We need a motorized micromanipulator head for labs that inject single cells on inverted microscopes. Today they do it with hand screws, and people's hands shake. The head hangs at the edge of a plate above the stage, 10 to 18 mm thick, with the specimen below. It has to move a glass needle 25 mm in each of three directions at 7.5 mm/s, in commanded steps of 0.2 µm or less, with 100 g at the tool mount. It must stay put with the drive current off. Holders come on a 4 mm tube. Microscopes differ, so users also want about 30 mm of height and 30 mm of fore-and-aft setting by hand, and a needle angle anywhere from 10 to 80 degrees below level, all without tools except perhaps for height.

Keep it under 3 kg and inside 230 x 175 x 270 mm at any setting, without cables and holder. Someone will knock it, so allow for 50 N sideways at the tool mount. It lives in an ordinary lab and gets wiped down. The controller is a separate box: 24 V for the drives, 5 V for sensors, a nine-pin D-sub for each axis, and stop inputs with 4.7 kΩ to ground. The head gets 20 W in all. If a sensor wire breaks or a plug falls out, that axis must stop.

We'll sell about 300 a year, and I'd like each head built for under €2,000. We have our own machine shop and assembly bench, and the usual subcontractors for castings, mouldings, sheet metal, springs, coatings and electronics, plus the catalogue houses.

The designer's answer:

**What a needle in a cell asks for**

The hard numbers are 0.2 µm of commanded step, 7.5 mm/s, and no movement when the current goes off. Payload is only 1 N. The vertical axis is the loaded one: it lifts its own case, the fore-and-aft axis and the tool, about 1.5 kg, so 15 N. The other loads are a 50 N knock and the head's weight, hung beside the plate that holds it.

**One module, used three times**

At 300 heads a year, three different axes mean three small batches. One module used three times gives 900 a year of nearly every piece in it, which serves the €2,000 aim. Each module is 42 mm square, with a case 88 mm long and a motor of 31 mm in line behind it.

The modules must stand at right angles. If every case stood still and every slide carried the next axis, the Z and X cases would each have to be bolted to a slide by their small end or a thin-walled flank. Instead I screw the Y and Z slides back to back through a 5 mm cross plate, so Z's case moves and its end carries the foot. X also hangs by its slide, and its case end carries the nose. Every case end has the same fitting: one M5 and two 3 mm dowels, 26 mm apart.

**Motor and screw**

A DC motor would need an encoder of at least 5,000 counts a turn on a 1 mm lead (1 mm / 0.2 µm), which adds cost and length. A 200-step motor on the same lead moves 5 µm a step, or 0.156 µm when the driver divides by 32. A 2 mm lead would give 0.31 µm and miss the target.

- **Speed:** 7.5 mm/s is 450 rpm.
- **Thrust:** I count on 50 mN m at that speed and 25 % efficiency: 2π x 0.05 x 0.25 / 0.001 = 79 N. Less 17 N of spring, that leaves about 60 N against the 15 N that Z lifts.
- **Holding:** the M6 x 1 thread has a lead angle of 3.4 degrees, well under the friction angle of greased bronze on steel. It locks itself, so there is no brake and the current can be cut at rest, provided the rotor stands at one of the motor's detents.

A ground ball screw can be driven back by its load, and it costs more. The screw is 42CrMo4 and the nut phosphor bronze, lapped as a pair. In X and Y a long compression spring keeps the nut on one flank. At 0.35 N/mm it gives 17 N compressed by 49 mm and 8 N compressed by 24 mm. In Z the weight does this. Two angular contact bearings, 4 x 13 x 5, take the thrust behind a threaded brass ring. A bellows coupling joins screw and motor.

**Guides and body**

A plain dovetail slide would stick and jump at these steps, so the carriage runs on crossed rollers. The rails are 60 mm long. At either end of travel the fixed and moving rails are 12.5 mm out of line with the cage's middle path shared between them, which leaves 47.5 mm of overlap for a 44 mm cage.

The rails copy their seats. Body and carriage are therefore milled from 6061, and the seats are cut last, flat and parallel within 0.005 mm. One fixed rail lies against a shoulder and four set screws preload the other. A bent sheet cover touches only one flank of the body and stands 0.4 mm clear of the other three, so it cannot press on the guides. Steel bodies would weigh nearly three times as much and threaten the 3 kg.

**Gripping the plate**

A bracket stands on the plate and a jaw pulls up from below, drawn by a 26 mm knob on an M6 stud. The gap runs from 8.5 to 20.5 mm. With friction of 0.2 in thread and washer, 1.5 N m at the knob gives about 0.9 kN. The jaw's guide post rubs in the bracket and takes part of that. On an 18 mm plate 13 mm of the post is held, and the toe bears 11.5 mm in front of it. With friction of 0.2 again, the post takes 2 x 0.2 x 11.5 / 13 = 0.35 of the toe's force. That leaves 0.9 / 1.35 = 0.67 kN at the toe and puts 0.23 kN on the post.

- **Weight:** 25 N at some 70 mm from the plate's edge is 1.8 N m. The toe grips at least 4 mm inside that edge: 0.67 kN x 4 mm = 2.7 N m.
- **Knock:** with the head at its lowest and the tool pointing straight down, 50 N acts 145 mm below the sole, 7.3 N m. The weight can add about 1 N m. A sole flush with the bracket would end 9.5 mm from the stud and 25 mm from the post: 0.9 kN x 9.5 mm - 0.23 kN x 25 mm = 2.8 N m, and 2.5 kg could drop on someone's hands. On the stud's side the sole therefore reaches 16 mm further out, as a wing 8 mm thick: 0.9 kN x 25.5 mm - 0.23 kN x 41 mm = 13.5 N m. It needs 50 mm of the plate's edge.

The jaw is steel with a post that runs in the bracket, so the toe's lever does not bend the stud. The bracket is milled, because 300 a year does not call for a casting pattern. One M5 screw in a slot sets the height over 37 mm, with a hex key. Nothing in the model keeps the head from sliding down to the slot's end while that screw is loose: a hand must, until a friction spring is added.

**Settings by thumb screw**

X hangs on a dovetail under Z's foot and slides 37.9 mm. The tip of the lock screw runs in a blind slot, whose ends are the stops.

The foot itself hangs on a dovetailed spigot. A thumb screw with a conical tip bears on one flank and draws the foot's undercut onto the other, so X comes off without a key and the foot rises flat against Z.

The tool turns from 0 to 90 degrees in a fork. Two disc springs press its arm on a bronze washer with 130 N, which drags with about 0.2 N m. The tool therefore stays up when its screw is eased. A separate clamp on a 4 mm stub carries the holder's tube 27 mm to the side, where it slides past the nose.

**Switches and cables**

Two microswitches in each module trip at the ends of the 25 mm, and hard stops follow 0.5 mm later. Each switch is normally closed and feeds its line with 5 V through 470 Ω. Against 4.7 kΩ the line stands at 4.55 V. A trip, a broken supply or signal core, or a loose plug lets it fall, and the axis stops.

The filter capacitors sit in the D-sub plug, from the signal pins to ground, where a shorted one also stops the axis. On the switches' board they would need a ground core, and nobody would notice when it broke. So only three sensor cores run to the head: 5 V and the two signals.

One 5.5 mm cable serves each module. A ferrule crimped on its jacket sits behind a rib of the cable box and takes any pull before it reaches the plugs.

**How the pieces are made**

Nearly all structural pieces are milled aluminium, anodised against wiping. Screws, knob and ring are turned, washers are laser cut, and covers are laser cut and bent. Nothing needs a mould or a die. Motors, couplings, guides, bearings, switches, sleeves and fasteners are catalogue parts.

**Assembly and service**

Guides and carriage go in first and are preloaded. The nut and its holder stay loose until the screw has centred them. Spring, coupling, motor, board, cover, slide plate and cable box follow. The Y module goes on the bracket, Z on Y's slide through the cross plate, and X last, with its foot lifted over the spigot. With the cable box off, a hex key reaches the motor's coupling screw through a hole in the flank, so a motor can be changed without opening the module.

**Check against the brief**

- Travel 25 mm: met for the tool head, which must be set 7 mm down where the plate reaches over it; the switches are set 25 mm apart with shims.
- Speed 7.5 mm/s with 100 g: met by calculation, 60 N against 15 N.
- Step 0.2 µm: met as commanded, 0.156 µm, provided the controller divides each step by 32. What the needle really does is to be tested, as there is no encoder and a lost step goes unseen.
- Holding without current: met against the load, with a lead angle of 3.4 degrees against a friction angle of about 10 at 25 % efficiency; creep is to be tested. Not shown for the needle's place: when the current goes, the rotor may jump to its nearest detent, up to half a step or 2.5 µm. The controller must stop at a detent before it cuts the current.
- Plate 10 to 18 mm: met, 8.5 to 20.5 mm.
- Hand settings: met for the tool head, with 37 mm of height (30 mm where the plate reaches over the tool), 37.9 mm fore and aft, and 0 to 90 degrees. Only height needs a key.
- 4 mm holder tube: met, by a slit bore of 4.02 mm that a thumb screw closes.
- Wiping down: not shown. The aluminium pieces we make are anodised or painted, but the jaw, the lock screw and several outer screws are only blackened steel and need plating or stainless steel.
- Size: met, at most about 207 x 154 x 255 mm over all settings.
- Mass 3 kg: the pieces add up to about 2.6 kg, more than the 2.2 kg I aim at; to be weighed.
- 50 N knock: to be tested. By calculation the clamp holds 13.5 N m against 8.3 N m, but the friction on the jaw's post is assumed, and at full reach the thumb-tightened foot sees 50 N x 146 mm = 7.3 N m. What its M4 screw holds at finger torque must be worked out first; if that is too little, it needs a larger head.
- 20 W: to be tested with all three motors running.
- Stop on a broken wire or loose plug: met by the circuit, as a line stands high only through the plugs, the 5 V core and its own signal core, and the sensors have no other core. The filtering, with the capacitors in the D-sub plug, is to be tested.
- €2,000: not costed; the parts list must be priced before release. The common module, plain screws, open-loop motors and absence of tooling serve it; lapping and the rail seats work against it.

One more weak spot: if the plate also reaches over the tool, the head must be set about 7 mm down before Z can use its full lift. That leaves 30 mm of height setting, and is why the foot is 47.5 mm high. With a foot of 33.5 mm, enough for its screws and dovetail, the head would have to go down 21 mm, which leaves only 16. These heights are for the tool head alone: at steep angles the holder's rear end rises toward the plate, and its room there is still to be checked.

design.py (build123d, millimetres) builds the pieces and their assembly, and ends with product, the parts list, where each made piece names the folder of its shop programs. Its other words: bodies: what moves as one, the first standing still; joins: how the copies of a body hold; joints: a tree, each at 0 in the pose drawn; stops: copies that meet at the end of a range; couples: gears, screws, belts and cables; followers: pushed along until they touch; springs: their two ends; cables: drawn only; order: each copy with the way it comes from, and how far; show: about six seconds of the product at work; stands: false if it is held, hung or bolted down; mounted: what a wall, door or bench holds; beside: lies by the product; yearly: how many are made in a year; spec: the ratings, loads, sizes and flows of such a product; drives: what moves each axis; tools: tool points with their payload. Part 1 of 3:

FILE: design.py
"""Head of a motorized cell micromanipulator: three equal stepper-driven slides, clamped to a plate above the microscope's stage.

A module's own frame: the origin is the middle of the motor's face, x runs along the screw away from the motor,
the slide plate lies on +z and the cable box on -y. Pockets are (from, to, from, to, corner radius).
"""
from math import cos, pi, radians, sin, tan

from build123d import *


X, Y, Z = Vector(1, 0, 0), Vector(0, 1, 0), Vector(0, 0, 1)
PITCH = {2: 0.4, 2.5: 0.45, 3: 0.5, 4: 0.7, 5: 0.8, 6: 1, 8: 1.25}  # metric coarse threads
CORE = {2: 1.6, 2.5: 2.05, 3: 2.5, 4: 3.3, 5: 4.2, 6: 5, 8: 6.8}  # tap drills
CLEAR = {2: 2.4, 2.5: 2.7, 3: 3.4, 4: 4.5, 5: 5.5}  # clearance holes
CLOSE = 3.2  # the close clearance hole for M3
COUNTERBORE = {2: 4.2, 2.5: 5, 3: 6, 5: 9}  # for ISO 4762 heads
FLAT_HEAD = {2.5: 4.7, 3: 5.5, 4: 7.5}  # rims of countersunk heads: ISO 7046 and ISO 2009, and DIN 963 for M4
HEAD_CONE = {2.5: 5.5, 3: 6.3, 4: 8.4}  # their cones, carried on to the head's top: the countersink is cut to these
SUNK = 0.2  # a countersunk head lies so far under the face
EDGE = 0.6  # chamfer of the edges that show
BREAK, LEAD_IN = 0.4, 0.3
PRESS, SLIP = 0.02, 0.02  # a dowel's seat is reamed so much under its size, its mate so much over

# Module
SIDE, CORNER, CASE = 42, 4, 88
HALF = SIDE / 2
TRAVEL, OVERRUN = 25, 0.5  # between the limit switches; on to each hard stop
COVER_WALL, COVER_PLAY, COVER_GAP = 1.21, 0.15, 11.2  # bent from sheet

# Stepper motor: NEMA 17 face, M3 on a square of 31, pilot 22, shaft 5
FRONT_SHIELD, STACK, REAR_SHIELD = 9.5, 11.5, 10
MOTOR = FRONT_SHIELD + STACK + REAR_SHIELD
MOTOR_CORNER, STACK_ROUND, SHIELD_LIP = 4.5, 24.7, 1.2
BOLT = 15.5
STITCHES, STITCH_PITCH, STITCH = 6, 1.9, (1, 2.4, 0.8)  # a row of notches on each flank of the stack
SCOOP_AT, SCOOP_FLOOR, SCOOP_RIM, SCOOP = 16.3, 5.2, 8.8, 2  # recesses for the screw heads
PILOT, PILOT_HIGH, SHAFT, SHAFT_OUT = 22, 2, 5, 10.5
ROTOR, WINDING_ROOM, LEAD_EXIT = 25, 18, -24
POLES, POLE, POLE_SHOE, YOKE = 8, 4, 13.9, 17.5
MOTOR_BEARING, MOTOR_BEARING_WIDE, SHIELD_HOLLOW = 16, 5, 4
MOUNTING, CLOSING = [(BOLT, BOLT), (-BOLT, -BOLT)], [(BOLT, -BOLT), (-BOLT, BOLT)]

# Crossed-roller guides, size 2: a pair of rails is 12 x 6, with holes at a pitch of 15
# The rails copy their seats in body and carriage, which are cut last, flat and parallel within 0.005.
RAIL, RAIL_HIGH, RAIL_BACK, RAIL_FACE, RAIL_HOLE, RAIL_SINK = 60, 6, 6, 0.4, 3.5, 2
RAIL_HOLES = [-22.5, -7.5, 7.5, 22.5]
ROLLER, ROLLERS, ROLLER_PITCH = 2, 11, 4
GUIDE_Y, GUIDE_Z = 10, 15.5  # the line of the rollers
PRELOAD_SCREW, PRELOAD_SCREW_LONG = 2.5, 3
LEDGE, RAIL_TOP = GUIDE_Z - RAIL_HIGH / 2, GUIDE_Z + RAIL_HIGH / 2
CARRIAGE_X = CASE / 2 - TRAVEL / 2  # its middle with the slide at the motor's end

# Screw drive. Screw and nut are lapped as a pair; they, the guides and the spring's rod run in lithium grease NLGI 2
LEAD_SCREW, LEAD = 6, 1
JOURNAL, JOURNAL_PITCH, STUB, COLLAR, COLLAR_LONG = 4, 0.5, 3, 7, 1.2
STUB_FLAT = 1.2  # from the axis; the screw is held by it while its nut is tightened
BEARING, BEARING_WIDE, BEARING_X, BEARING_SHOULDER = 13, 5, 30, 11
BEARING_SEAT, SEAT_MOUTH = BEARING + 0.01, BEARING_X + 1.6  # 13 H7, a push fit behind a lead-in
# The ring's plain nose meets the bearings before its thread reaches the run-out in the body
RING, RING_PITCH, RING_X, RING_NOSE, RING_SLOT, RING_SLOT_DEEP = 16, 1, 25, 1.4, 2, 1
COUPLING, COUPLING_LONG, COUPLING_HUB, COUPLING_X, COUPLING_SCREW = 15, 20, 6.5, 4, 4.9
STUB_X = COUPLING_X + COUPLING_LONG - COUPLING_HUB
COLLAR_X = BEARING_X + 2 * BEARING_WIDE
NUT_X, NUT, NUT_LONG, NUT_FLANGE, NUT_FLANGE_THICK, NUT_FLATS, NUT_BOLTS = 42, 9, 10, 20, 3, 11, 7.5
SCREW_END = NUT_X + NUT_LONG + TRAVEL
HOLDER_LONG = NUT_LONG - NUT_FLANGE_THICK
HOLDER_X = NUT_X + NUT_FLANGE_THICK + HOLDER_LONG / 2
HOLDER_HALF, HOLDER_SHOULDER, HOLDER_NECK, HOLDER_TOP, HOLDER_SINK = 10.5, 5.5, 3.8, 15.5, 3.5
HOLDER_FILLET, HOLDER_THREAD, NUT_SEAT = 3.5, 6.5, NUT + 0.3
NUT_SCREWS = [(HOLDER_LONG / 2, s * NUT_BOLTS, 0) for s in (1, -1)]
# In X and Y a spring on a rod pushes the nut onto one flank, with 17 N at the motor's end and 8 N at the other; in Z the weight does, with 15 N
SPRING, SPRING_WIRE, SPRING_COILS, SPRING_FREE = 6.3, 0.7, 41, 88
SPRING_Y, SPRING_Z, SPRING_PLUG, SPRING_X = 12.2, -11, 8, 6
SPRING_ROD, SPRING_ROD_LONG, EAR, EAR_HOLE = 4, 80, 3.4, 4.6
LEAD_SCREW_RELIEF, LEAD_SCREW_ROOT, CENTRE_HOLE = 2, 4.6, 1.6
JOURNAL_FROM, JOURNAL_THREAD, COLLAR_TO = COUPLING_X + COUPLING_LONG + 0.5, BEARING_X + 0.8, COLLAR_X + COLLAR_LONG
THREAD_FROM = COLLAR_TO + LEAD_SCREW_RELIEF
JOURNAL_OUTLINE = [(STUB / 2 - LEAD_IN, STUB_X), (STUB / 2, STUB_X + LEAD_IN), (STUB / 2, JOURNAL_FROM), (JOURNAL / 2 - LEAD_IN, JOURNAL_FROM),
                   (JOURNAL / 2, JOURNAL_FROM + LEAD_IN), (JOURNAL / 2, COLLAR_X), (COLLAR / 2, COLLAR_X), (COLLAR / 2, COLLAR_TO)]
THREAD_TIP = [(LEAD_SCREW / 2, SCREW_END - EDGE), (LEAD_SCREW / 2 - EDGE, SCREW_END)]
RING_LONG, RING_TIP, LOCK_NUT = BEARING_X - RING_X, BEARING - 0.2, 3.2
COUPLING_SCREWS = [(-COUPLING_SCREW, -2, z) for z in (COUPLING_HUB / 2, COUPLING_LONG - COUPLING_HUB / 2)]
COUPLING_KEY = (COUPLING_X + COUPLING_HUB / 2, COUPLING_SCREW)  # under the cable box, a hex key frees the motor's shaft through this hole

# Limit board and its switches
BOARD_FROM, BOARD_TO, BOARD_HALF, BOARD_THICK, BOARD_TOP = 6, 86.5, 9.5, 1.6, -15.4
BOARD_HOLE, TERMINAL_HOLE = 2.2, 1.4
BOARD_SHIM = 0.4  # a shim of 0.1 to 0.7 at each screw sets the switch beside it, so that it trips 0.2 before the ramp's top
BOARD_SEAT = BOARD_TOP + BOARD_SHIM
BOARD_SCREWS = [(34, 6.2, BOARD_SEAT), (83.3, -6.2, BOARD_SEAT)]
SUB_MICROSWITCH_L = 12.8  # case length
SUB_MICROSWITCH_H = 6.5  # case height
SUB_MICROSWITCH_T = 5.8  # case thickness
SUB_MICROSWITCH_BELOW = 1.5  # mounting holes above the case's foot
SUB_MICROSWITCH_PITCH = 6.5  # between the mounting holes
SUB_MICROSWITCH_HOLE = 2  # mounting hole
SUB_MICROSWITCH_PX = -1.5  # plunger from the middle, along x
SUB_MICROSWITCH_PD = 1.6  # plunger diameter
SUB_MICROSWITCH_TX = [-5.08, 0, 5.08]  # terminals along x
SUB_MICROSWITCH_TERM_W = 1.2  # terminal width
SUB_MICROSWITCH_TERM_L = 3.5  # terminal length
SUB_MICROSWITCH_TERM_T = 0.5  # terminal thickness
SUB_MICROSWITCH_EYE = 0  # hole in the terminal, 0 for none
SUB_MICROSWITCH_FREE = 5.9  # actuator's top at rest, above the holes
TRIP, PRESSED, PLUNGER_STROKE = 0.4, 0.6, 0.7
CAM_Z, CAM_FLAT, RAMP = BOARD_TOP + SUB_MICROSWITCH_BELOW + SUB_MICROSWITCH_FREE - PRESSED, 2, 30
CAM_REACH = CAM_FLAT + SUB_MICROSWITCH_PD * (0.3 + 0.2 * tan(radians(RAMP / 2))) + (PRESSED - TRIP) / tan(radians(RAMP))
SWITCHES = [(HOLDER_X - CAM_REACH - SUB_MICROSWITCH_PX, 1), (HOLDER_X + TRAVEL + CAM_REACH + SUB_MICROSWITCH_PX, -1)]  # middle, way round
RAMP_DEEP, RAMP_END = HOLDER_LONG / 2 - CAM_FLAT + 1, 3  # each ramp is one flank of a vee, which runs out before the spring's ear
RAMP_Z, RAMP_HALF = CAM_Z - tan(radians(RAMP)), RAMP_DEEP * tan(radians(RAMP))

# The cable ends in two keyed plugs, which go into side-entry sockets: JST PH on the motor, JST ZH on the board
MOTOR_SOCKET, BOARD_SOCKET = (9.9, 4.8, 7.6), (9, 3.7, 6)  # width, height, length
MOTOR_PINS, HEADER_PINS = [-3, -1, 1, 3], [-2.25, -0.75, 0.75, 2.25]
MOTOR_SOCKET_X, HEADER_X, SOCKET_RIM, SOCKET_DEEP, PLUG_HEAD = -20, 17.5, 0.6, 3.5, 2.5

# Cable box
BOX_FROM, BOX_TO, BOX_HALF, BOX_HIGH, BOX_CORNER, BOX_ROOF = -MOTOR, 21, 8, 11.5, 1.5, 2
BOX_SCREWS = [(3.5, -4.3), (15, 4.3)]
CABLE, SLEEVE, SLEEVE_SQUEEZE, CABLE_Z = 5.5, 7.5, 0.5, -2.3
SLEEVE_FROM, SLEEVE_STRAIGHT, SLEEVE_BEND, SLEEVE_ANGLE = 14, 8, 36, 42
SLEEVE_TURNS = [-20, 0, -55]  # how each cable leans toward its slide plate
BOX_GRIP = SLEEVE - SLEEVE_SQUEEZE
CABLE_Y = -HALF - BOX_GRIP / 2
BOX_ROOMS = [(BOX_FROM + 2, 0.8, -6.3, 6.3, 2.5), (-6, 11.5, -1.7, 6.3, 2.5)]  # they leave a boss for the first screw
# A ferrule is crimped on the cable's jacket and screen. It lies behind a rib of the box, which takes any pull
FERRULE, FERRULE_LONG, RIB_X, RIB_THICK, RIB_GAP = 6.8, 4, 11.5, 2, CABLE + 0.1
FERRULE_X = RIB_X - FERRULE_LONG
BOX_GROOVES = [((6.2, RIB_X, -6.3, 2, 1.2), BOX_GRIP + 0.2),  # each with its depth: for the ferrule, through the rib, for the sleeve
               ((FERRULE_X, BOX_TO, CABLE_Z - RIB_GAP / 2, CABLE_Z + RIB_GAP / 2, 1.2), (BOX_GRIP + RIB_GAP) / 2),
               ((RIB_X + RIB_THICK, BOX_TO + 6, CABLE_Z - BOX_GRIP / 2, CABLE_Z + BOX_GRIP / 2, 1.2), BOX_GRIP)]
# The switches' cores lie in an open groove under the cover, with the body's wall between them and the coupling
CORE_X, CORE_Z, CORE_HALF, CORE_FLOOR = 11.9, 0.6, 1.9, -17.3
CORE_WAYS = [(-4, CORE_X + CORE_HALF, CORE_Z - CORE_HALF, CORE_Z + CORE_HALF, 1.7),
             (CORE_X - CORE_HALF, CORE_X + CORE_HALF, -14, CORE_Z + CORE_HALF, 1.7)]
COVER_NOTCH = (-4, 5, CORE_Z - CORE_HALF, CORE_Z + CORE_HALF, 1.7)

# Plugs
HOOD_LONG, HOOD_WIDE, HOOD_THICK, SHELL_X = 36, 34, 16, 34
FLANGE_WIDE, FLANGE_HIGH, FLANGE_THICK = 30.8, 12.5, 0.8

# Module body
BODY, BODY_CHAMFER, MOTOR_WALL, DECK, ROOF = 19.4, 2.2, 5, 12, 7
FLANK = COVER_WALL - HALF  # the cover is screwed to this flank, and stands 0.4 clear of the other three
PILOT_SEAT, MOTOR_THREAD, RAIL_THREAD, BOARD_THREAD, BOX_THREAD = PILOT + 0.05, 8, 6.5, 5.5, 6.5
NEAR_STOP, FAR_STOP = NUT_X - OVERRUN, SCREW_END + OVERRUN
CHANNEL = (-10, CASE + 10, -10.5, 10.5, 0)
RAIL_SEATS = (11.5, CASE - 11.5, -GUIDE_Y - RAIL_BACK, GUIDE_Y + RAIL_BACK + 0.3, 2.5)
WINDOWS = [(MOTOR_WALL, RING_X, -10.5, 10.5, 4.2), (NEAR_STOP, FAR_STOP, -10.5, 10.5, 4.2)]
COUPLING_ROOM, NUT_ROOM = (MOTOR_WALL, RING_X, -12, 16, 4.2), (NEAR_STOP, FAR_STOP, -16, 16, 4.2)
BOARD_BAY = (MOTOR_WALL, CASE + 10, -12, 16, 4.2)
SPRING_WAY, SPRING_ROOF = (MOTOR_WALL, FAR_STOP + 1.5, SPRING_Y - 3.8, 16, 2.5), -5  # clear of the spring as it snakes on its rod
PLUG_WAY, PLUG_ROOF = (HEADER_X - 6.5, HEADER_X + 6.5, -26, -5, 2.5), -9
FLANK_RELIEF, FLANK_DEEP = (20, FAR_STOP, -15, 8, 5), 1.4
WALL_POCKET, WALL_POCKET_Y = (RING_X + 2, NEAR_STOP - 2, -13, 3, 5), -10
SWITCH_BAY, SWITCH_ROOF = (38.5, 82.7, -3.7, 3.7, 2.5), -8.3
RAIL_SCREWS = [(CASE / 2 + x, s * (GUIDE_Y + RAIL_HOLE), LEDGE) for s in (1, -1) for x in RAIL_HOLES]
PRELOAD_SCREWS = [(CASE / 2 + x, BODY, GUIDE_Z) for x in RAIL_HOLES]
MOTOR_SCREWS = [(0, y, z) for y, z in MOUNTING]
DOWEL, DOWEL_Y, DOWEL_IN, DOWEL_OUT, DOWEL_SEAT, DOWEL_SOCKET = 3, 13, 6, 4, 7.5, 5.5
KEY_HOLES = [(CASE, s * NUT_BOLTS, 0) for s in (1, -1)]  # the nut's screws and their key pass through these

# Carriage
CARRIAGE_TOP, CARRIAGE_HALF, RIB_HALF, RIB_BOTTOM = HALF + 0.5, 10.2, GUIDE_Y - RAIL_BACK, 13
CARRIAGE_SCREWS = [(CARRIAGE_X + x, s * (GUIDE_Y - RAIL_HOLE), CARRIAGE_TOP) for s in (1, -1) for x in RAIL_HOLES]
HOLDER_SLOT = (HOLDER_X - HOLDER_LONG / 2 - 0.03, HOLDER_X + HOLDER_LONG / 2 + 0.03, -12, 12, 0)
HOLDER_HEAD, BUTTON_HEAD = 3.2, 1.8  # depths of the counterbores
PLATE_SCREWS, PLATE_DOWELS, PIN, PIN_IN = [21, 41], [31, 57], 2.5, 3.5

# Slide plate, and the cross plate and dovetail rail that lie on it
PLATE_FROM, PLATE_TO, PLATE_HALF, PLATE_THICK, PLATE_CORNER = -30.5, 87.5, 19.5, 3.2, 1.5
PLATE_TOP = CARRIAGE_TOP + PLATE_THICK
PLATE_ENDS = [-21.5, 78.5]  # M3, 100 apart
GRID, GRID_X = 15, 36  # M2.5 on a square of 30
PLATE_GRID = [(GRID_X + a * GRID, b * GRID) for a in (-1, 1) for b in (-1, 1)]
TICKS, TICK, TICK_DEEP = [-TRAVEL, -TRAVEL / 2, 0], 1.2, 0.4
TICK_SPOTS = [(x, s * (PLATE_HALF + TICK / 2 - TICK_DEEP), PLATE_THICK) for x in TICKS for s in (1, -1)]
CROSS_THICK, CROSS_SPARE = 5, 14.5
CROSS_HOLES = [(GRID_X - 3 * GRID + 10 * k, s * GRID) for k in range(8) for s in (1, -1)]
CROSS_RELIEF, CROSS_FLOOR = (-15, 72, -10.5, 10.5, 5), 2
DOVETAIL_HALF, DOVETAIL_HIGH, DOVETAIL_LAND, DOVETAIL_ANGLE, DOVETAIL_CORNER = 13, 5, 1, 60, 3
DOVETAIL_SLOT, DOVETAIL_SLOT_DEEP, DOVETAIL_HOLE = (34.4, 74.5, -3, 3, 2.95), 2.5, 1.2

# Cap of the Z motor: a hollow block on four spacers, under a lid
CAP_HIGH, CAP_SPACER, CAP_SINK, LID, LID_HOLE = 11, 4, 6.2, 1.52, 6.8
CAP_ROOM, CAP_PAD, CAP_WELL, CAP_FLOOR, CAP_BOSS = (-19, 19, -19, 19, 3.3), 6, 37, 2, 9

# Where the modules stand
X_AT = 24
X_FACE, X_HEIGHT = -HALF, 26.5
FOOT_HIGH, FOOT_GAP = 47.5, 0.5  # so high that Z has its full lift under the mounting plate with the head set 7 down
FOOT_TOP = X_HEIGHT + PLATE_TOP + FOOT_GAP + FOOT_HIGH
Z_FACE = FOOT_TOP + CASE
Y_OFFSET, Y_HEIGHT, Y_FACE = 2 * PLATE_TOP + CROSS_THICK, Z_FACE - GRID_X, -GRID_X

# End block of Y
BLOCK_LONG, HEIGHT_SCREW_X, HEIGHT_SCREW_Y, TONGUE, TONGUE_HIGH = 35, 26, -7.5, 10, 2.5
BLOCK_GROOVE = (HEIGHT_SCREW_X - TONGUE / 2 - 0.03, HEIGHT_SCREW_X + TONGUE / 2 + 0.03, -30, 30, 0)
BLOCK_POCKETS, BLOCK_POCKET_DEEP = [(-17, 17, 4.5, 17, 4.2), (-17, 17, -17, -4.5, 4.2)], 19
HEAD_DEEP, GROOVE_FLOOR = 5.1, TONGUE_HIGH + 0.2 - HALF
# A dowel through the bracket's slot carries the height nut along, and is the upper stop
PEG_AT, PEG_LONG, PEG_IN, PEG_SEAT, PEG_SOCKET = 6, 24, 6.5, 8, 3.3
PEG_MOUTH = (HEIGHT_SCREW_X, HEIGHT_SCREW_Y - PEG_AT, GROOVE_FLOOR)

# Clamp bracket: the origin lies in its back face, level with the sole that stands on the mounting plate
BRACKET_HALF, BRACKET_TOP, BRACKET_REACH, BRACKET_LAND, BRACKET_SLOPE = 17, 70, 40, 4, 19
HEEL, HEEL_DEEP, WEB, BRACKET_WALL, BRACKET_FLOOR = 11.5, 9.5, 13, 3.5, 4.5
BRACKET_BROW = BRACKET_REACH - (BRACKET_TOP - BRACKET_LAND) * tan(radians(BRACKET_SLOPE))
BRACKET_POCKET = (BRACKET_WALL - BRACKET_HALF, BRACKET_HALF - BRACKET_WALL, BRACKET_FLOOR, BRACKET_TOP + 20, 4.2)
SOLE_RELIEF, SOLE_RELIEF_DEEP = (HEEL + 1, BRACKET_REACH + 10, -9, 9, 4.2), 0.7
# On the stud's side the sole reaches out as a wing, so that a knock at the tool does not tip the head over that side
SOLE_WING, SOLE_WING_HIGH = (HEEL, BRACKET_REACH - 4, -BRACKET_HALF - 16, 0, 3), 8
BRACKET_AT = Vector(Y_OFFSET + HALF, Y_FACE + CASE + BLOCK_LONG - BRACKET_HALF, Y_HEIGHT + HALF - 1 - BRACKET_TOP)
SLOT_Y, SLOT_TOP, HEIGHT_RANGE = Y_FACE + CASE + HEIGHT_SCREW_X - BRACKET_AT.Y, Y_HEIGHT - HEIGHT_SCREW_Y - BRACKET_AT.Z, 37
SLOT = CLEAR[5]
BRACKET_SLOT = (SLOT_Y - SLOT / 2, SLOT_Y + SLOT / 2, SLOT_TOP - HEIGHT_RANGE - 2.5, SLOT_TOP + PEG_AT + DOWEL / 2, SLOT / 2 - 0.01)
HEIGHT_NUT, HEIGHT_NUT_THICK, HEIGHT_NUT_HALF = 8, 5, 10
TRACK_HALF, TRACK_FLOOR = HEIGHT_NUT / 2 + 0.2, WEB - 1  # a shallow track keeps the height nut from turning
NUT_TRACK = (SLOT_Y - TRACK_HALF, SLOT_Y + TRACK_HALF, SLOT_TOP - HEIGHT_RANGE - HEIGHT_NUT_HALF - 1.3, BRACKET_TOP + 10, TRACK_HALF - 0.05)
STUD_X, STUD_Y, STUD, STUD_HOLE = 6.5, -7.5, 6, 6.6
KNOB, KNOB_HIGH, KNOB_STEM, KNOB_STEM_HIGH, KNOB_BORE, KNOB_CHAMFER = 26, 40, 11, 6.5, 9, 1.5
FLUTES, FLUTE, FLUTE_DEEP, KNOB_MOUTH = 30, 1.6, 0.75, 1
KNOB_SPIGOT, KNOB_SPIGOT_LONG, KNOB_LIFT, KNOB_GROOVE, KNOB_GROOVE_Z, KNOB_THREAD = 10, 8, 0.3, 8.2, -4, (3, 12)
THRUST_WASHER, STOP_WASHER = (6.7, 9.7, 0.91), (3.3, 8.4, 1.52)  # bore, outside, thickness
KNOB_SEAT_DEEP = KNOB_SPIGOT_LONG + THRUST_WASHER[2]
KNOB_PIN_Y, KNOB_PIN_LONG, KNOB_PIN_DEEP = STUD_Y - KNOB_GROOVE / 2 - PIN / 2 - 0.1, 10, 11
KNOB_GROOVE_ENDS = [KNOB_GROOVE_Z + s * (PIN / 2 + 0.25) for s in (-1, 1)]
JAW_BACK, JAW_FRONT, JAW_THICK, JAW_LIP, JAW_TOE, JAW_HEEL, JAW_TAPER = -11, 14, 5, 1, 5, 1.7, (5, 1.7)
JAW_CLOSE, JAW_OPEN = 4, 8  # the jaw's way up to the heel, and down to its stop
JAW_Z = -HEEL_DEEP - JAW_CLOSE
STUD_LONG, STUD_THREAD = BRACKET_TOP + KNOB_THREAD[1] + JAW_OPEN - JAW_Z + JAW_THICK, 22
# The jaw's post runs in the bracket: it takes the moment of the toe's force off the stud, and keeps the jaw from turning
GUIDE_HOLE, GUIDE_DEEP, POST_HIGH, POST_Y = 8, 24, 23, SLOT_Y - STUD_Y
POST = GUIDE_HOLE - 0.05
KNOB_SHANK = KNOB_SPIGOT - 0.06
KNOB_OUTLINE = [(KNOB_SHANK / 2 - LEAD_IN, -KNOB_SPIGOT_LONG), (KNOB_SHANK / 2, LEAD_IN - KNOB_SPIGOT_LONG), (KNOB_SHANK / 2, KNOB_LIFT),
                (KNOB_STEM / 2, KNOB_LIFT), (KNOB_STEM / 2, KNOB_STEM_HIGH), (KNOB / 2 - KNOB_CHAMFER, KNOB_STEM_HIGH),
                (KNOB / 2, KNOB_STEM_HIGH + KNOB_CHAMFER), (KNOB / 2, KNOB_HIGH - KNOB_CHAMFER), (KNOB / 2 - KNOB_CHAMFER, KNOB_HIGH)]
# The stud goes through the jaw from below. Its head carries the clamp's pull, and two flats in a slot take the knob's torque
STUD_HEAD, STUD_HEAD_HIGH, STUD_FLATS, STUD_SEAT, STOP_THREAD = 9.4, 2, 7, STUD + 0.03, 6.5
STUD_SLOT = (-STUD_FLATS / 2 - 0.03, STUD_FLATS / 2 + 0.03, -6, 6, 2.5)
STUD_OUTLINE = [(STUD_HEAD / 2, 0), (STUD_HEAD / 2, STUD_HEAD_HIGH), (STUD / 2, STUD_HEAD_HIGH), (STUD / 2, STUD_LONG - BREAK),
                (STUD / 2 - BREAK, STUD_LONG)]
JAW_SIDES = (-BRACKET_HALF - STUD_Y, BRACKET_HALF - STUD_Y)

# Foot of Z: the origin is the middle of its top face
TOE_REACH, TOE_TOP, TOE_CORNER, TOE_BLEND, RUN_OUT, LOCK_X = 53, -39.5, 5, 0.76, 4, 38.5
GROOVE_ROOF, DOVETAIL_PLAY = -FOOT_HIGH - FOOT_GAP + DOVETAIL_HIGH + 0.2, 0.03
LOCK_TIP, LOCK_RELIEF = 2.2, 1.1  # the thread runs out in a neck under the head, so the screw has 1.5 left to tighten
SETTING_RANGE = DOVETAIL_SLOT[1] - DOVETAIL_SLOT[0] - LOCK_TIP
# The foot hangs on a dovetailed spigot, which Z's two dowels locate. The thumb screw's cone bears on one flank and draws the foot's
# undercut onto the other, at the same depth: the foot rises flat against the module, and has no play to swivel in
SPIGOT_HALF, SPIGOT_WEB, SPIGOT_FLARE, SPIGOT_FLANGE, SPIGOT_FLANGE_THICK, SPIGOT_CORNER = 11, 7, 9, 16, 4.5, 3
SPIGOT_SCREW, END_GRIP, FOOT_TIP, FOOT_TAKE_UP, FOOT_SHIFT = 20.5, 7, 0.8, 0.5, 2.2
SPIGOT_FLANK = SPIGOT_SCREW + FOOT_TIP - FOOT_TAKE_UP  # the depth at which the flanks begin
SPIGOT_LONG = SPIGOT_FLANK + SPIGOT_FLARE - SPIGOT_WEB + 0.5
UNDERCUT, UNDERCUT_HIGH = 12, 3  # the undercut's width at its floor, and the height of its 45 degree flank
UNDERCUT_Y, SEAT_DEEP = SPIGOT_WEB + UNDERCUT_HIGH - UNDERCUT / 2, SPIGOT_FLANK + UNDERCUT_HIGH
SPIGOT_SEAT = (-SPIGOT_HALF - 3.5, SPIGOT_HALF + 3.5, -SPIGOT_FLARE - FOOT_SHIFT - 0.3, SPIGOT_WEB + 0.2, 3.25)
FLANGE_SEAT = (-SPIGOT_HALF - 0.05, SPIGOT_HALF + 0.05, -SPIGOT_FLANGE - FOOT_SHIFT - 0.3, SPIGOT_FLANGE + 0.3, 2.5)
FLANGE_SEAT_DEEP = SPIGOT_FLANGE_THICK + 0.2
FOOT_POCKET, FOOT_POCKET_DEEP = (-17, 17, 12, 18.5, 3.2), 18

# Nose of X, and the tool head: its origin is the pivot, and x points along the tool
NOSE_LONG, NOSE_ROUND, PIVOT_X, PIVOT, NOSE_SLOT, NOSE_SCREW_Z = 31.5, 9, 18, 3, (-15, -8), 10
PIVOT_LONG, PIVOT_END, PIVOT_DEEP, PIVOT_EYE, KNOCK_OUT = 14, -4.7, 18, 3.03, 2.5  # the pin leaves the end screw free
FORK_Y, FORK_MOUTH = sum(NOSE_SLOT) / 2, 4  # the fork's middle, and half its width at the lead-in
NOSE_POCKETS, NOSE_POCKET_DEEP = [(-5, 17, 6.5, 17, 4.2), (-5, 17, -17, -6.5, 4.2)], 18
TOOL_ANGLE, ARM_HALF = 17, 13
FRICTION_WASHER, SLIT_WASHER = (3.3, 24, 0.46), (3.2, 5.2, 0.76)  # bore, outside, thickness
ARM_SIDES = (NOSE_SLOT[0] + 0.1, NOSE_SLOT[1] - FRICTION_WASHER[2])
# Two disc springs press the arm on the friction washer with 130 N: it drags with 0.2 N m, and stays up when the screw is eased
DISC, DISC_BORE, DISC_THICK, DISC_HIGH = 10, 3.2, 0.4, 0.7
DISC_SEAT, DISC_SEAT_DEEP = DISC + 0.2, 1
ARM_BACK, TOOL_THICK, TOOL_HALF, TOOL_CORNER, ARM_BOTTOM = 22, 5.5, 20, 1.5, -19
ARM_FRONT = ARM_BACK + TOOL_THICK
TOOL_SHANK, TOOL_WAY, TOOL_Z = 4, 4.2, 16  # the holder clamp's stub, an ISO 2338 pin of 4 m6, is a slip fit in the arm
TOOL_TOP = TOOL_Z + TOOL_HALF
SLIT, SLIT_SAW, SLIT_SAW_AT, TOOL_CLAMP_Z, TOOL_STUD_IN = 1, 50, (ARM_FRONT + 8, 9), 32.5, 6
TOOL_HOLES = [(s * y, TOOL_Z + z) for s in (1, -1) for y, z in ((15, 15), (15, -15), (11, 17.5), (11, 9), (11, 0.5))]
TOOL_SCREWS, TOOL_SINK = [(-11, TOOL_Z + 9), (-11, TOOL_Z + 0.5)], 2.6
SLOT_FLOOR = PIVOT_X - ARM_HALF - 0.05  # the arm's heel meets it at 0 degrees, its flank at 90
TOOL_CLAMP = (ARM_BACK + TOOL_THICK / 2, -TOOL_HALF, TOOL_CLAMP_Z)

CLAMP_LONG, CLAMP_HIGH, CLAMP_ENDS, CLAMP_SLIT_FROM = 12, 8, (-5, 37), 12
CAPILLARY_Y, CLAMP_SCREW_Y, CLAMP_STUB_LONG, CLAMP_STUB_IN, CLAMP_STUB_SEAT = 27, 33, 20, 9, 10

# Thumb screws: head, its height, thread, length under the head
LOCK_SCREW, FOOT_SCREW, NOSE_SCREW = (9, 4.5, 3, 7.5), (10, 4, 4, 20), (9.5, 4, 4, 10)
KNURL, KNURL_DEEP = 0.6, 0.2  # straight knurl: pitch and depth
TOOL_NUT, TOOL_NUT_HIGH, TOOL_COLLAR, TOOL_COLLAR_LONG, TOOL_NUT_THREAD = 12, 4, 5, 9, 7.5

HANGING = (Align.CENTER, Align.CENTER, Align.MAX)
STANDING = (Align.CENTER, Align.CENTER, Align.MIN)


def put(point, out):
    """The place at that point whose z points the way out."""
    return Plane(point, z_dir=out).location


def span(u0, u1, v0, v1, r=0, mode=Mode.ADD):
    """A rectangle between its limits, in the sketch at hand."""
    with Locations(((u0 + u1) / 2, (v0 + v1) / 2)):
        if r:
            RectangleRounded(u1 - u0, v1 - v0, r, mode=mode)
        else:
            Rectangle(u1 - u0, v1 - v0, mode=mode)


def outline(points):
    """A closed outline through the points, in the sketch at hand."""
    add(Face(Wire.make_polygon(points)))


def drilled(mouths, out, d, depth, lead=0):
    with Locations(*[put(p, out) for p in mouths]):
        Cylinder(d / 2, depth, align=HANGING, mode=Mode.SUBTRACT)
        if lead:
            Cone(d / 2, d / 2 + lead, lead, align=HANGING, mode=Mode.SUBTRACT)


def tapped(mouths, out, d, depth):
    """A blind thread, drilled three pitches deeper."""
    drilled(mouths, out, d, depth)
    drilled(mouths, out, CORE[d], depth + 3 * PITCH[d])


def countersunk(mouths, out, d, depth, hole=None):
    hole = hole or CLEAR[d]
    drilled(mouths, out, hole, depth, (HEAD_CONE[d] - hole) / 2 + SUNK)


def counterbored(mouths, out, d, sink, depth):
    drilled(mouths, out, CLEAR[d], depth)
    drilled(mouths, out, COUNTERBORE[d], sink)


def dowel_mouths(x):
    return [(x, s * DOWEL_Y, 0) for s in (1, -1)]


def turned(profile):
    """The solid of an outline of (radius, z) about z."""
    with BuildPart() as piece:
        with BuildSketch(Plane.XZ):
            outline(profile)
        revolve(axis=Axis.Z)
    return piece.part


def solid_round(profile):
    return turned([(0, profile[0][1]), *profile, (0, profile[-1][1])])


# The module's made pieces

def make_module_body():
    with BuildPart() as body:
        with BuildSketch(Plane.YZ) as section:
            span(FLANK, BODY, -BODY, BODY)
            chamfer(section.vertices(), BODY_CHAMFER)
        extrude(amount=CASE)
        for floor, pockets in ((LEDGE, [RAIL_SEATS]), (DECK, [CHANNEL]), (ROOF, WINDOWS)):
            with BuildSketch(Plane.XY.offset(floor)):
                for pocket in pockets:
                    span(*pocket)
            extrude(amount=SIDE, mode=Mode.SUBTRACT)
        for roof, pockets in ((BOARD_SEAT, [BOARD_BAY]), (ROOF, [COUPLING_ROOM, NUT_ROOM]), (SPRING_ROOF, [SPRING_WAY]), (SWITCH_ROOF, [SWITCH_BAY]),
                              (PLUG_ROOF, [PLUG_WAY])):
            with BuildSketch(Plane.XY.offset(roof)):
                for pocket in pockets:
                    span(*pocket)
            extrude(amount=-SIDE, mode=Mode.SUBTRACT)
        for floor, out, pocket in ((BODY - FLANK_DEEP, Y, FLANK_RELIEF), (FLANK_DEEP - BODY, -Y, FLANK_RELIEF), (WALL_POCKET_Y, -Y, WALL_POCKET),
                                   *[(CORE_FLOOR, -Y, groove) for groove in CORE_WAYS]):
            with BuildSketch(Plane.XZ.offset(-floor)):
                span(*pocket)
            extrude(amount=SIDE, dir=out, mode=Mode.SUBTRACT)
        drilled([(0, 0, 0)], -X, PILOT_SEAT, MOTOR_WALL + 1, LEAD_IN)
        drilled([(RING_X, 0, 0)], -X, RING, BEARING_X - RING_X)
        drilled([(RING_X, 0, 0)], -X, RING - RING_PITCH, SEAT_MOUTH - RING_X)
        drilled([(SEAT_MOUTH, 0, 0)], -X, BEARING_SEAT, COLLAR_X - SEAT_MOUTH, BREAK)
        drilled([(RING_X, 0, 0)], -X, BEARING_SHOULDER, NEAR_STOP - RING_X)
        tapped(MOTOR_SCREWS, -X, 3, MOTOR_THREAD)
        drilled([(CASE, 0, 0)], X, 5, CASE - FAR_STOP)
        drilled(dowel_mouths(CASE), X, DOWEL - PRESS, DOWEL_SEAT, LEAD_IN)
        drilled(KEY_HOLES, X, COUNTERBORE[2], CASE - FAR_STOP)
        tapped(RAIL_SCREWS, Z, 2, RAIL_THREAD)
        tapped(BOARD_SCREWS, -Z, 2, BOARD_THREAD)
        drilled(PRELOAD_SCREWS, Y, PRELOAD_SCREW, BODY - RAIL_SEATS[3])
        drilled([(0, SPRING_Y, SPRING_Z)], -X, SPRING_PLUG, MOTOR_WALL + 3 * PITCH[SPRING_PLUG])
        drilled([(CASE, SPRING_Y, SPRING_Z)], X, SPRING_ROD - PRESS, CASE - FAR_STOP)
        drilled([(x, FLANK, z) for x, z in BOX_SCREWS[1:]], -Y, 3, 8)
        tapped([(x, FLANK, z) for x, z in BOX_SCREWS[:1]], -Y, 3, BOX_THREAD)
        drilled([(COUPLING_KEY[0], FLANK, COUPLING_KEY[1])], -Y, 3, 10)
    return body.part


def make_cover():
    with BuildPart() as cover:
        with BuildSketch(Plane.YZ.offset(COVER_PLAY)):
            RectangleRounded(SIDE, SIDE, CORNER)
            RectangleRounded(SIDE - 2 * COVER_WALL, SIDE - 2 * COVER_WALL, CORNER - COVER_WALL, mode=Mode.SUBTRACT)
            span(-COVER_GAP, COVER_GAP, 0, SIDE, mode=Mode.SUBTRACT)
        extrude(amount=CASE - 2 * COVER_PLAY)
        drilled([(x, -HALF, z) for x, z in [*BOX_SCREWS, COUPLING_KEY]], -Y, CLEAR[3], COVER_WALL)
        with BuildSketch(Plane.XZ.offset(HALF)):
            span(*COVER_NOTCH)
        extrude(amount=-COVER_WALL, mode=Mode.SUBTRACT)
    return cover.part


def make_carriage():
    with BuildPart() as carriage:
        with BuildSketch(Plane.YZ.offset(CARRIAGE_X)):
            span(-CARRIAGE_HALF, CARRIAGE_HALF, RAIL_TOP, CARRIAGE_TOP)
            span(-RIB_HALF, RIB_HALF, RIB_BOTTOM, RAIL_TOP)
        extrude(amount=RAIL / 2, both=True)
        with BuildSketch(Plane.XY.offset(HOLDER_TOP)):
            span(*HOLDER_SLOT)
        extrude(amount=-SIDE, mode=Mode.SUBTRACT)
        counterbored(CARRIAGE_SCREWS, Z, 3, BUTTON_HEAD, CARRIAGE_TOP - RAIL_TOP)  # flat seats leave each rail free to lie against the rib
        counterbored([(HOLDER_X, 0, CARRIAGE_TOP)], Z, 3, HOLDER_HEAD, CARRIAGE_TOP - HOLDER_TOP)
        drilled([(x, 0, CARRIAGE_TOP) for x in PLATE_SCREWS], Z, 3, CARRIAGE_TOP - RIB_BOTTOM)
        drilled([(x, 0, CARRIAGE_TOP) for x in PLATE_DOWELS], Z, PIN - PRESS, CARRIAGE_TOP - RIB_BOTTOM, LEAD_IN)
    return carriage.part


def make_slide_plate():
    with BuildPart() as plate:
        with BuildSketch():
            span(PLATE_FROM, PLATE_TO, -PLATE_HALF, PLATE_HALF, PLATE_CORNER)
        extrude(amount=PLATE_THICK)
        chamfer(plate.edges().group_by(Axis.Z)[-1], EDGE)
        drilled(TICK_SPOTS, Z, TICK, PLATE_THICK)
        countersunk([(x, 0, PLATE_THICK) for x in PLATE_SCREWS], Z, 3, PLATE_THICK)
        drilled([(x, 0, PLATE_THICK) for x in PLATE_DOWELS], Z, PIN + SLIP, PLATE_THICK)
        drilled([(x, 0, PLATE_THICK) for x in PLATE_ENDS], Z, 3, PLATE_THICK)
        drilled([(x, y, PLATE_THICK) for x, y in PLATE_GRID], Z, 2.5, PLATE_THICK)
    return plate.part


def make_nut_holder():
    half = HOLDER_LONG / 2
    with BuildPart() as holder:
        with BuildSketch(Plane.YZ):
            span(-HOLDER_HALF, SPRING_Y + EAR, SPRING_Z - EAR, HOLDER_TOP)
            for corner in ((HOLDER_NECK, SIDE, HOLDER_SHOULDER, SIDE), (-SIDE, -HOLDER_NECK, HOLDER_SHOULDER, SIDE),
                           (HOLDER_HALF, SIDE, SPRING_Z + EAR, SIDE), (-SIDE, SPRING_Y - EAR, -SIDE, CAM_Z)):
                span(*corner, HOLDER_FILLET, mode=Mode.SUBTRACT)
        extrude(amount=half, both=True)
        for s in (1, -1):  # the ramps underneath work the limit switches
            with BuildSketch(Plane.XZ.offset(-RAMP_END)):
                outline([(s * (half - RAMP_DEEP), RAMP_Z), (s * half, RAMP_Z - RAMP_HALF), (s * half, RAMP_Z + RAMP_HALF)])
            extrude(amount=SIDE, dir=-Y, mode=Mode.SUBTRACT)
            with Locations(put((s * half, RAMP_END, RAMP_Z), s * X)):
                Cone(0, RAMP_HALF, RAMP_DEEP, align=HANGING, mode=Mode.SUBTRACT)
        drilled([(-half, 0, 0)], -X, NUT_SEAT, HOLDER_LONG, LEAD_IN)
        counterbored(NUT_SCREWS, X, 2, HOLDER_SINK, HOLDER_LONG)
        tapped([(0, 0, HOLDER_TOP)], Z, 3, HOLDER_THREAD)
        drilled([(half, SPRING_Y, SPRING_Z)], X, EAR_HOLE, HOLDER_LONG)
    return holder.part


def make_lead_nut():
    with BuildPart() as nut:
        Cylinder(NUT_FLANGE / 2, NUT_FLANGE_THICK, align=STANDING)
        Box(NUT_FLANGE, NUT_FLATS, NUT_FLANGE_THICK, align=STANDING, mode=Mode.INTERSECT)
        Cylinder(NUT / 2, NUT_LONG, align=STANDING)
        chamfer(nut.edges().group_by(Axis.Z)[-1], LEAD_IN)
        drilled([(0, 0, 0)], -Z, LEAD_SCREW, NUT_LONG)
        drilled([(s * NUT_BOLTS, 0, 0) for s in (1, -1)], -Z, 2, NUT_FLANGE_THICK)
    return nut.part


def make_lead_screw():
    """Its z is the module's x."""
    centre = CENTRE_HOLE / 2 / tan(radians(30))
    with BuildPart() as spindle:
        add(turned([(0, STUB_X + centre), (CENTRE_HOLE / 2, STUB_X), *JOURNAL_OUTLINE,
                    (LEAD_SCREW_ROOT / 2, COLLAR_TO), (LEAD_SCREW_ROOT / 2, THREAD_FROM), (LEAD_SCREW / 2, THREAD_FROM), *THREAD_TIP,
                    (CENTRE_HOLE / 2, SCREW_END), (0, SCREW_END - centre)]))
        with BuildSketch(Plane.XY.offset(STUB_X)):
            span(STUB_FLAT, STUB, -STUB, STUB)
        extrude(amount=COUPLING_HUB, mode=Mode.SUBTRACT)
    return spindle.part


def make_retaining_ring():
    with BuildPart() as ring:
        Cylinder(RING / 2, RING_LONG - RING_NOSE, align=STANDING)
        chamfer(ring.edges().filter_by(GeomType.CIRCLE).group_by(Axis.Z)[-1], EDGE)
        Cylinder(RING_TIP / 2, RING_LONG, align=STANDING)
        drilled([(0, 0, 0)], -Z, BEARING_SHOULDER, RING_LONG)
        Box(2 * RING, RING_SLOT, 2 * RING_SLOT_DEEP, mode=Mode.SUBTRACT)  # for the pin spanner
    return ring.part


def spring_length(at):
    return HOLDER_X - HOLDER_LONG / 2 + at - SPRING_X


def make_preload_spring(at=0):
    with BuildPart() as spring:
        Cylinder(SPRING / 2, spring_length(at), align=STANDING)
        Cylinder(SPRING / 2 - SPRING_WIRE, spring_length(at), align=STANDING, mode=Mode.SUBTRACT)
    return spring.part


def make_stretched_spring():
    return make_preload_spring(X_AT)


def make_limit_board():
    with BuildPart() as board:
        with BuildSketch():
            span(BOARD_FROM, BOARD_TO, -BOARD_HALF, BOARD_HALF)
        extrude(amount=BOARD_THICK)
        drilled([(x, y, 0) for x, y, _ in BOARD_SCREWS], -Z, BOARD_HOLE, BOARD_THICK)
        drilled([(x + pin, 0, 0) for x, _ in SWITCHES for pin in SUB_MICROSWITCH_TX], -Z, TERMINAL_HOLE, BOARD_THICK)
    return board.part


def make_cable_box():
    """It lies on z = 0; its y is the module's z."""
    with BuildPart() as box:
        with BuildSketch():
            span(BOX_FROM, BOX_TO, -BOX_HALF, BOX_HALF, BOX_CORNER)
        extrude(amount=BOX_HIGH)
        chamfer(box.edges().group_by(Axis.Z)[-1], BREAK)
        for pocket, depth in [*[(room, BOX_HIGH - BOX_ROOF) for room in BOX_ROOMS], *BOX_GROOVES]:
            with BuildSketch():
                span(*pocket)
            extrude(amount=depth, mode=Mode.SUBTRACT)
        countersunk([(x, y, BOX_HIGH) for x, y in BOX_SCREWS], Z, 3, BOX_HIGH, CLOSE)
    return box.part


# The clamp

def make_clamp_bracket():
    with BuildPart() as bracket:
        with BuildSketch(Plane.XZ):
            outline([(0, -HEEL_DEEP), (HEEL, -HEEL_DEEP), (HEEL, 0), (BRACKET_REACH, 0), (BRACKET_REACH, BRACKET_LAND), (BRACKET_BROW, BRACKET_TOP),
                     (0, BRACKET_TOP)])
        extrude(amount=BRACKET_HALF, both=True)
        for side in (0, -1):
            chamfer(bracket.faces().sort_by(Axis.Y)[side].edges().filter_by(lambda e: e.center().Z > 1 and e.center().X > 1), EDGE)
        with BuildSketch():
            span(*SOLE_WING)
        extrude(amount=SOLE_WING_HIGH - EDGE)
        with BuildSketch(Plane.XY.offset(SOLE_WING_HIGH - EDGE)):  # its chamfer
            span(*SOLE_WING)
        extrude(amount=EDGE, taper=45)
        with BuildSketch(Plane.YZ):
            span(SLOT_Y - TONGUE / 2, SLOT_Y + TONGUE / 2, -HEEL_DEEP, BRACKET_TOP)
        extrude(amount=-TONGUE_HIGH)
        for floor, pocket in ((WEB, BRACKET_POCKET), (TRACK_FLOOR, NUT_TRACK)):
            with BuildSketch(Plane.YZ.offset(floor)):
                span(*pocket)
            extrude(amount=BRACKET_REACH, mode=Mode.SUBTRACT)
        with BuildSketch(Plane.YZ):
            span(*BRACKET_SLOT)
        extrude(amount=WEB, both=True, mode=Mode.SUBTRACT)
        with BuildSketch():
            span(*SOLE_RELIEF)
        extrude(amount=SOLE_RELIEF_DEEP, mode=Mode.SUBTRACT)
        drilled([(STUD_X, STUD_Y, BRACKET_TOP)], Z, STUD_HOLE, BRACKET_TOP + HEEL_DEEP)
        drilled([(STUD_X, STUD_Y, BRACKET_TOP)], Z, KNOB_SPIGOT, KNOB_SEAT_DEEP, LEAD_IN)
        drilled([(STUD_X, SLOT_Y, -HEEL_DEEP)], -Z, GUIDE_HOLE, GUIDE_DEEP, LEAD_IN)
        drilled([(0, KNOB_PIN_Y, BRACKET_TOP + KNOB_GROOVE_Z)], -X, PIN - PRESS, KNOB_PIN_DEEP)
    return bracket.part


def make_clamp_knob():
    """A nut on the jaw's stud. Its spigot bears on the thrust washer; z = 0 is the bracket's top."""
    with BuildPart() as knob:
        add(solid_round(KNOB_OUTLINE))
        with BuildSketch(), PolarLocations(KNOB / 2 - FLUTE_DEEP + FLUTE / 2, FLUTES):
            Circle(FLUTE / 2)
        extrude(amount=KNOB_HIGH, mode=Mode.SUBTRACT)
        with BuildSketch(Plane.XZ):
            span(KNOB_GROOVE / 2, KNOB_SPIGOT, *KNOB_GROOVE_ENDS)
        revolve(axis=Axis.Z, mode=Mode.SUBTRACT)
        drilled([(0, 0, KNOB_HIGH)], Z, KNOB_BORE, KNOB_HIGH - KNOB_THREAD[1], KNOB_MOUTH)
        drilled([(0, 0, KNOB_HIGH)], Z, STUD, KNOB_HIGH - KNOB_THREAD[0])
        drilled([(0, 0, -KNOB_SPIGOT_LONG)], -Z, STUD_HOLE, KNOB_SPIGOT_LONG + KNOB_THREAD[0])
    return knob.part


def make_clamp_stud():
    with BuildPart() as stud:
        add(solid_round(STUD_OUTLINE))
        Box(STUD_FLATS, 2 * STUD_HEAD, STUD_LONG, align=STANDING, mode=Mode.INTERSECT)
        tapped([(0, 0, STUD_LONG)], Z, 3, STOP_THREAD)
    return stud.part


def make_clamp_jaw():
    """The origin lies on the stud's axis, in the face between the two lips."""
    with BuildPart() as jaw:
        with BuildSketch(Plane.XZ.offset(-JAW_SIDES[0])):
            outline([(JAW_BACK, -JAW_THICK), (JAW_TAPER[0], -JAW_THICK), (JAW_FRONT, JAW_TAPER[1] - JAW_THICK),
                     (JAW_FRONT, JAW_LIP), (JAW_FRONT - JAW_TOE, JAW_LIP), (JAW_FRONT - JAW_TOE, 0),
                     (JAW_BACK + JAW_HEEL, 0), (JAW_BACK + JAW_HEEL, JAW_LIP), (JAW_BACK, JAW_LIP)])
        extrude(amount=2 * BRACKET_HALF, dir=Y)
        with Locations((0, POST_Y, 0)):
            Cylinder(POST / 2, POST_HIGH, align=STANDING)
        chamfer(jaw.edges().group_by(Axis.Z)[-1], BREAK)
        with BuildSketch(Plane.XY.offset(-JAW_THICK)):
            span(*STUD_SLOT)
        extrude(amount=STUD_HEAD_HIGH, mode=Mode.SUBTRACT)
        drilled([(0, 0, 0)], Z, STUD_SEAT, JAW_THICK)
    return jaw.part


def washer(bore, outside, thick):
    with BuildPart() as ring:
        Cylinder(outside / 2, thick, align=STANDING)
        drilled([(0, 0, 0)], -Z, bore, thick)
    return ring.part


def make_thrust_washer():
    return washer(*THRUST_WASHER)

def make_stop_washer():
    """On the stud's end; it meets the floor of the knob's bore when the jaw is wide open, and bears twice the knob's rated torque."""
    return washer(*STOP_WASHER)


def make_height_nut():
    with BuildPart() as nut:
        with BuildSketch():
            SlotOverall(2 * HEIGHT_NUT_HALF + 2, HEIGHT_NUT)
            span(0, HEIGHT_NUT_HALF, -HEIGHT_NUT / 2, HEIGHT_NUT / 2)
            span(HEIGHT_NUT_HALF, SIDE, -SIDE, SIDE, mode=Mode.SUBTRACT)
        extrude(amount=HEIGHT_NUT_THICK)
        drilled([(PEG_AT, 0, 0)], -Z, CLOSE, PEG_SOCKET)
        drilled([(0, 0, 0)], -Z, 5, HEIGHT_NUT_THICK)
    return nut.part


def make_end_block():
    """In the module's frame, from the module's end."""
    with BuildPart() as block:
        with BuildSketch(Plane.YZ):
            RectangleRounded(SIDE, SIDE, CORNER)
        extrude(amount=BLOCK_LONG)
        chamfer(block.edges().group_by(Axis.X)[-1], EDGE)
        with BuildSketch(Plane.XY.offset(GROOVE_FLOOR)):
            span(*BLOCK_GROOVE)
        extrude(amount=-SIDE, mode=Mode.SUBTRACT)
        with BuildSketch(Plane.YZ):
            for pocket in BLOCK_POCKETS:
                span(*pocket)
        extrude(amount=BLOCK_POCKET_DEEP, mode=Mode.SUBTRACT)
        counterbored([(BLOCK_LONG, 0, 0)], X, 5, HEAD_DEEP, BLOCK_LONG)
        counterbored([(HEIGHT_SCREW_X, HEIGHT_SCREW_Y, HALF)], Z, 5, HEAD_DEEP, SIDE)
        drilled(dowel_mouths(0), -X, DOWEL + SLIP, DOWEL_SOCKET, LEAD_IN)
        drilled([PEG_MOUTH], -Z, DOWEL - PRESS, PEG_SEAT)
    return block.part


# Between and on the modules

def make_cross_plate():
    """It lies with z = 0 on the slide plate of Z."""
    with BuildPart() as plate:
        with BuildSketch():
            span(PLATE_FROM, PLATE_TO, -PLATE_HALF, PLATE_HALF, PLATE_CORNER)
        extrude(amount=CROSS_THICK)
        chamfer(plate.edges().group_by(Axis.Z)[-1] + plate.edges().group_by(Axis.Z)[0], EDGE)
        with BuildSketch():
            span(*CROSS_RELIEF)
        extrude(amount=CROSS_THICK - CROSS_FLOOR, mode=Mode.SUBTRACT)
        countersunk([(x, y, 0) for x, y in CROSS_HOLES], -Z, 2.5, CROSS_THICK)
        drilled([(x, 0, 0) for x in PLATE_ENDS], -Z, CLEAR[3], CROSS_THICK)
        drilled([(CROSS_SPARE, 0, 0)], -Z, CLEAR[2.5], CROSS_THICK)
    return plate.part


def make_motor_cap():
    with BuildPart() as cap:
        with BuildSketch():
            RectangleRounded(SIDE, SIDE, CORNER)
        extrude(amount=CAP_HIGH)
        with BuildSketch(Plane.XY.offset(CAP_PAD)):
            span(*CAP_ROOM)
        extrude(amount=CAP_HIGH, mode=Mode.SUBTRACT)
        drilled([(0, 0, CAP_HIGH)], Z, CAP_WELL, CAP_HIGH - CAP_FLOOR)
        Cylinder(CAP_BOSS / 2, CAP_HIGH, align=STANDING)
        drilled([(x, y, 0) for x, y in MOUNTING + CLOSING], -Z, CLOSE, CAP_PAD)
        drilled([(0, 0, CAP_HIGH)], Z, 4, CAP_HIGH, (CAP_SINK - 4) / 2)
    return cap.part


def make_cap_lid():
    with BuildPart() as lid:
        with BuildSketch():
            RectangleRounded(SIDE, SIDE, CORNER)
        extrude(amount=LID)
        countersunk([(0, 0, LID)], Z, 4, LID, LID_HOLE)
    return lid.part


def make_spigot():
    """In the foot's frame."""
    flank = [(SPIGOT_WEB, 0), (SPIGOT_WEB, -SPIGOT_FLANK), (SPIGOT_FLARE, SPIGOT_WEB - SPIGOT_FLARE - SPIGOT_FLANK), (SPIGOT_FLARE, -SPIGOT_LONG)]
    with BuildPart() as spigot:
        with BuildSketch():
            RectangleRounded(2 * SPIGOT_HALF, 2 * SPIGOT_FLANGE, SPIGOT_CORNER)
        extrude(amount=-SPIGOT_FLANGE_THICK)
        with BuildSketch(Plane.YZ):
            outline(flank + [(-y, z) for y, z in flank[::-1]])
        extrude(amount=SPIGOT_HALF, both=True)
        counterbored([(0, 0, -SPIGOT_LONG)], -Z, 5, SPIGOT_LONG - END_GRIP, SPIGOT_LONG)
        drilled(dowel_mouths(0), Z, DOWEL + SLIP, SPIGOT_FLANGE_THICK, LEAD_IN)
    return spigot.part


def dovetail_half(z):
    """Half the rail's width at that height above its underside."""
    return DOVETAIL_HALF - (DOVETAIL_HIGH - DOVETAIL_LAND - z) / tan(radians(DOVETAIL_ANGLE))


GROOVE_MOUTH = dovetail_half(FOOT_GAP) + DOVETAIL_PLAY
GROOVE_WIDEST = dovetail_half(GROOVE_ROOF + FOOT_HIGH + FOOT_GAP) + DOVETAIL_PLAY


def toe_blend():
    """The fillet at the foot of the tower, as far as the toe lies under it."""
    with BuildPart() as blend:
        with Locations((0, 0, TOE_TOP)):
            Box(2 * SIDE, 2 * SIDE, EDGE, align=HANGING)
        with BuildSketch():
            RectangleRounded(SIDE, SIDE, CORNER)
        extrude(amount=TOE_TOP)
        fillet(blend.faces().filter_by(Plane.XY).sort_by(Axis.Z)[1].inner_wires()[0].edges(), TOE_BLEND)
        with BuildSketch(Plane.XY.offset(TOE_TOP)):
            span(HALF - CORNER, SIDE, -HALF, HALF)
        extrude(amount=TOE_BLEND, mode=Mode.INTERSECT)
    return blend.part


def make_foot():
    with BuildPart() as foot:
        with BuildSketch(Plane.XY.offset(-FOOT_HIGH)) as toe:
            span(HALF, TOE_REACH, -HALF, HALF)
            fillet(toe.vertices().group_by(Axis.X)[-1], TOE_CORNER)
        extrude(amount=FOOT_HIGH + TOE_TOP)
        chamfer(foot.edges().group_by(Axis.Z)[-1].filter_by(lambda e: e.center().X > HALF + 1), EDGE)
        with BuildSketch(Plane.XY.offset(-FOOT_HIGH)):
            span(0, HALF, -HALF, HALF)
        extrude(amount=FOOT_HIGH + TOE_TOP)
        add(toe_blend())
        with Locations(*[(HALF, s * (HALF + RUN_OUT), TOE_TOP) for s in (1, -1)]):  # the chamfer runs out before the tower
            Cone(RUN_OUT - EDGE, RUN_OUT + EDGE, 2 * EDGE, align=HANGING, mode=Mode.SUBTRACT)
        with BuildSketch():
            RectangleRounded(SIDE, SIDE, CORNER)
        extrude(amount=-FOOT_HIGH)
        with BuildSketch(Plane.YZ):
            outline([(-GROOVE_MOUTH, -FOOT_HIGH), (GROOVE_MOUTH, -FOOT_HIGH), (GROOVE_WIDEST, GROOVE_ROOF), (-GROOVE_WIDEST, GROOVE_ROOF)])
        extrude(amount=TOE_REACH, both=True, mode=Mode.SUBTRACT)
        for pocket, depth in ((SPIGOT_SEAT, SEAT_DEEP), (FLANGE_SEAT, FLANGE_SEAT_DEEP), (FOOT_POCKET, FOOT_POCKET_DEEP)):
            with BuildSketch():
                span(*pocket)
            extrude(amount=-depth, mode=Mode.SUBTRACT)
        with BuildSketch(Plane.XY.offset(-BREAK)):  # lead-in
            span(*FLANGE_SEAT)
        extrude(amount=BREAK, taper=-45, mode=Mode.SUBTRACT)
        with BuildSketch(Plane.XY.offset(-SEAT_DEEP)):  # undercut
            with Locations((0, UNDERCUT_Y)):
                SlotCenterToCenter(2 * SPIGOT_HALF, UNDERCUT)
        extrude(amount=UNDERCUT_HIGH, taper=45, mode=Mode.SUBTRACT)
        drilled([(0, -HALF, -SPIGOT_SCREW)], -Y, FOOT_SCREW[2], HALF)
        drilled([(LOCK_X, 0, TOE_TOP)], Z, LOCK_SCREW[2], TOE_TOP - GROOVE_ROOF)
    return foot.part


def make_dovetail_rail():
    """It lies with z = 0 on the slide plate of X."""
    land = DOVETAIL_HIGH - DOVETAIL_LAND
    with BuildPart() as rail:
        with BuildSketch():
            span(PLATE_FROM, PLATE_TO, -DOVETAIL_HALF, DOVETAIL_HALF, DOVETAIL_CORNER)
        extrude(amount=DOVETAIL_HIGH)
        chamfer(rail.edges().group_by(Axis.Z)[-1], BREAK)
        with BuildSketch(Plane.YZ):
            for s in (1, -1):
                outline([(s * dovetail_half(0), 0), (s * HALF, 0), (s * HALF, land), (s * DOVETAIL_HALF, land)][::s])
        extrude(amount=2 * CASE, both=True, mode=Mode.SUBTRACT)
        with BuildSketch(Plane.XY.offset(DOVETAIL_HIGH)):
            span(*DOVETAIL_SLOT)
        extrude(amount=-DOVETAIL_SLOT_DEEP, mode=Mode.SUBTRACT)
        countersunk([(x, 0, DOVETAIL_HIGH) for x in PLATE_ENDS], Z, 3, DOVETAIL_HIGH)
        drilled([(PLATE_DOWELS[1], 0, 0)], -Z, DOVETAIL_HOLE, DOVETAIL_HIGH)
    return rail.part
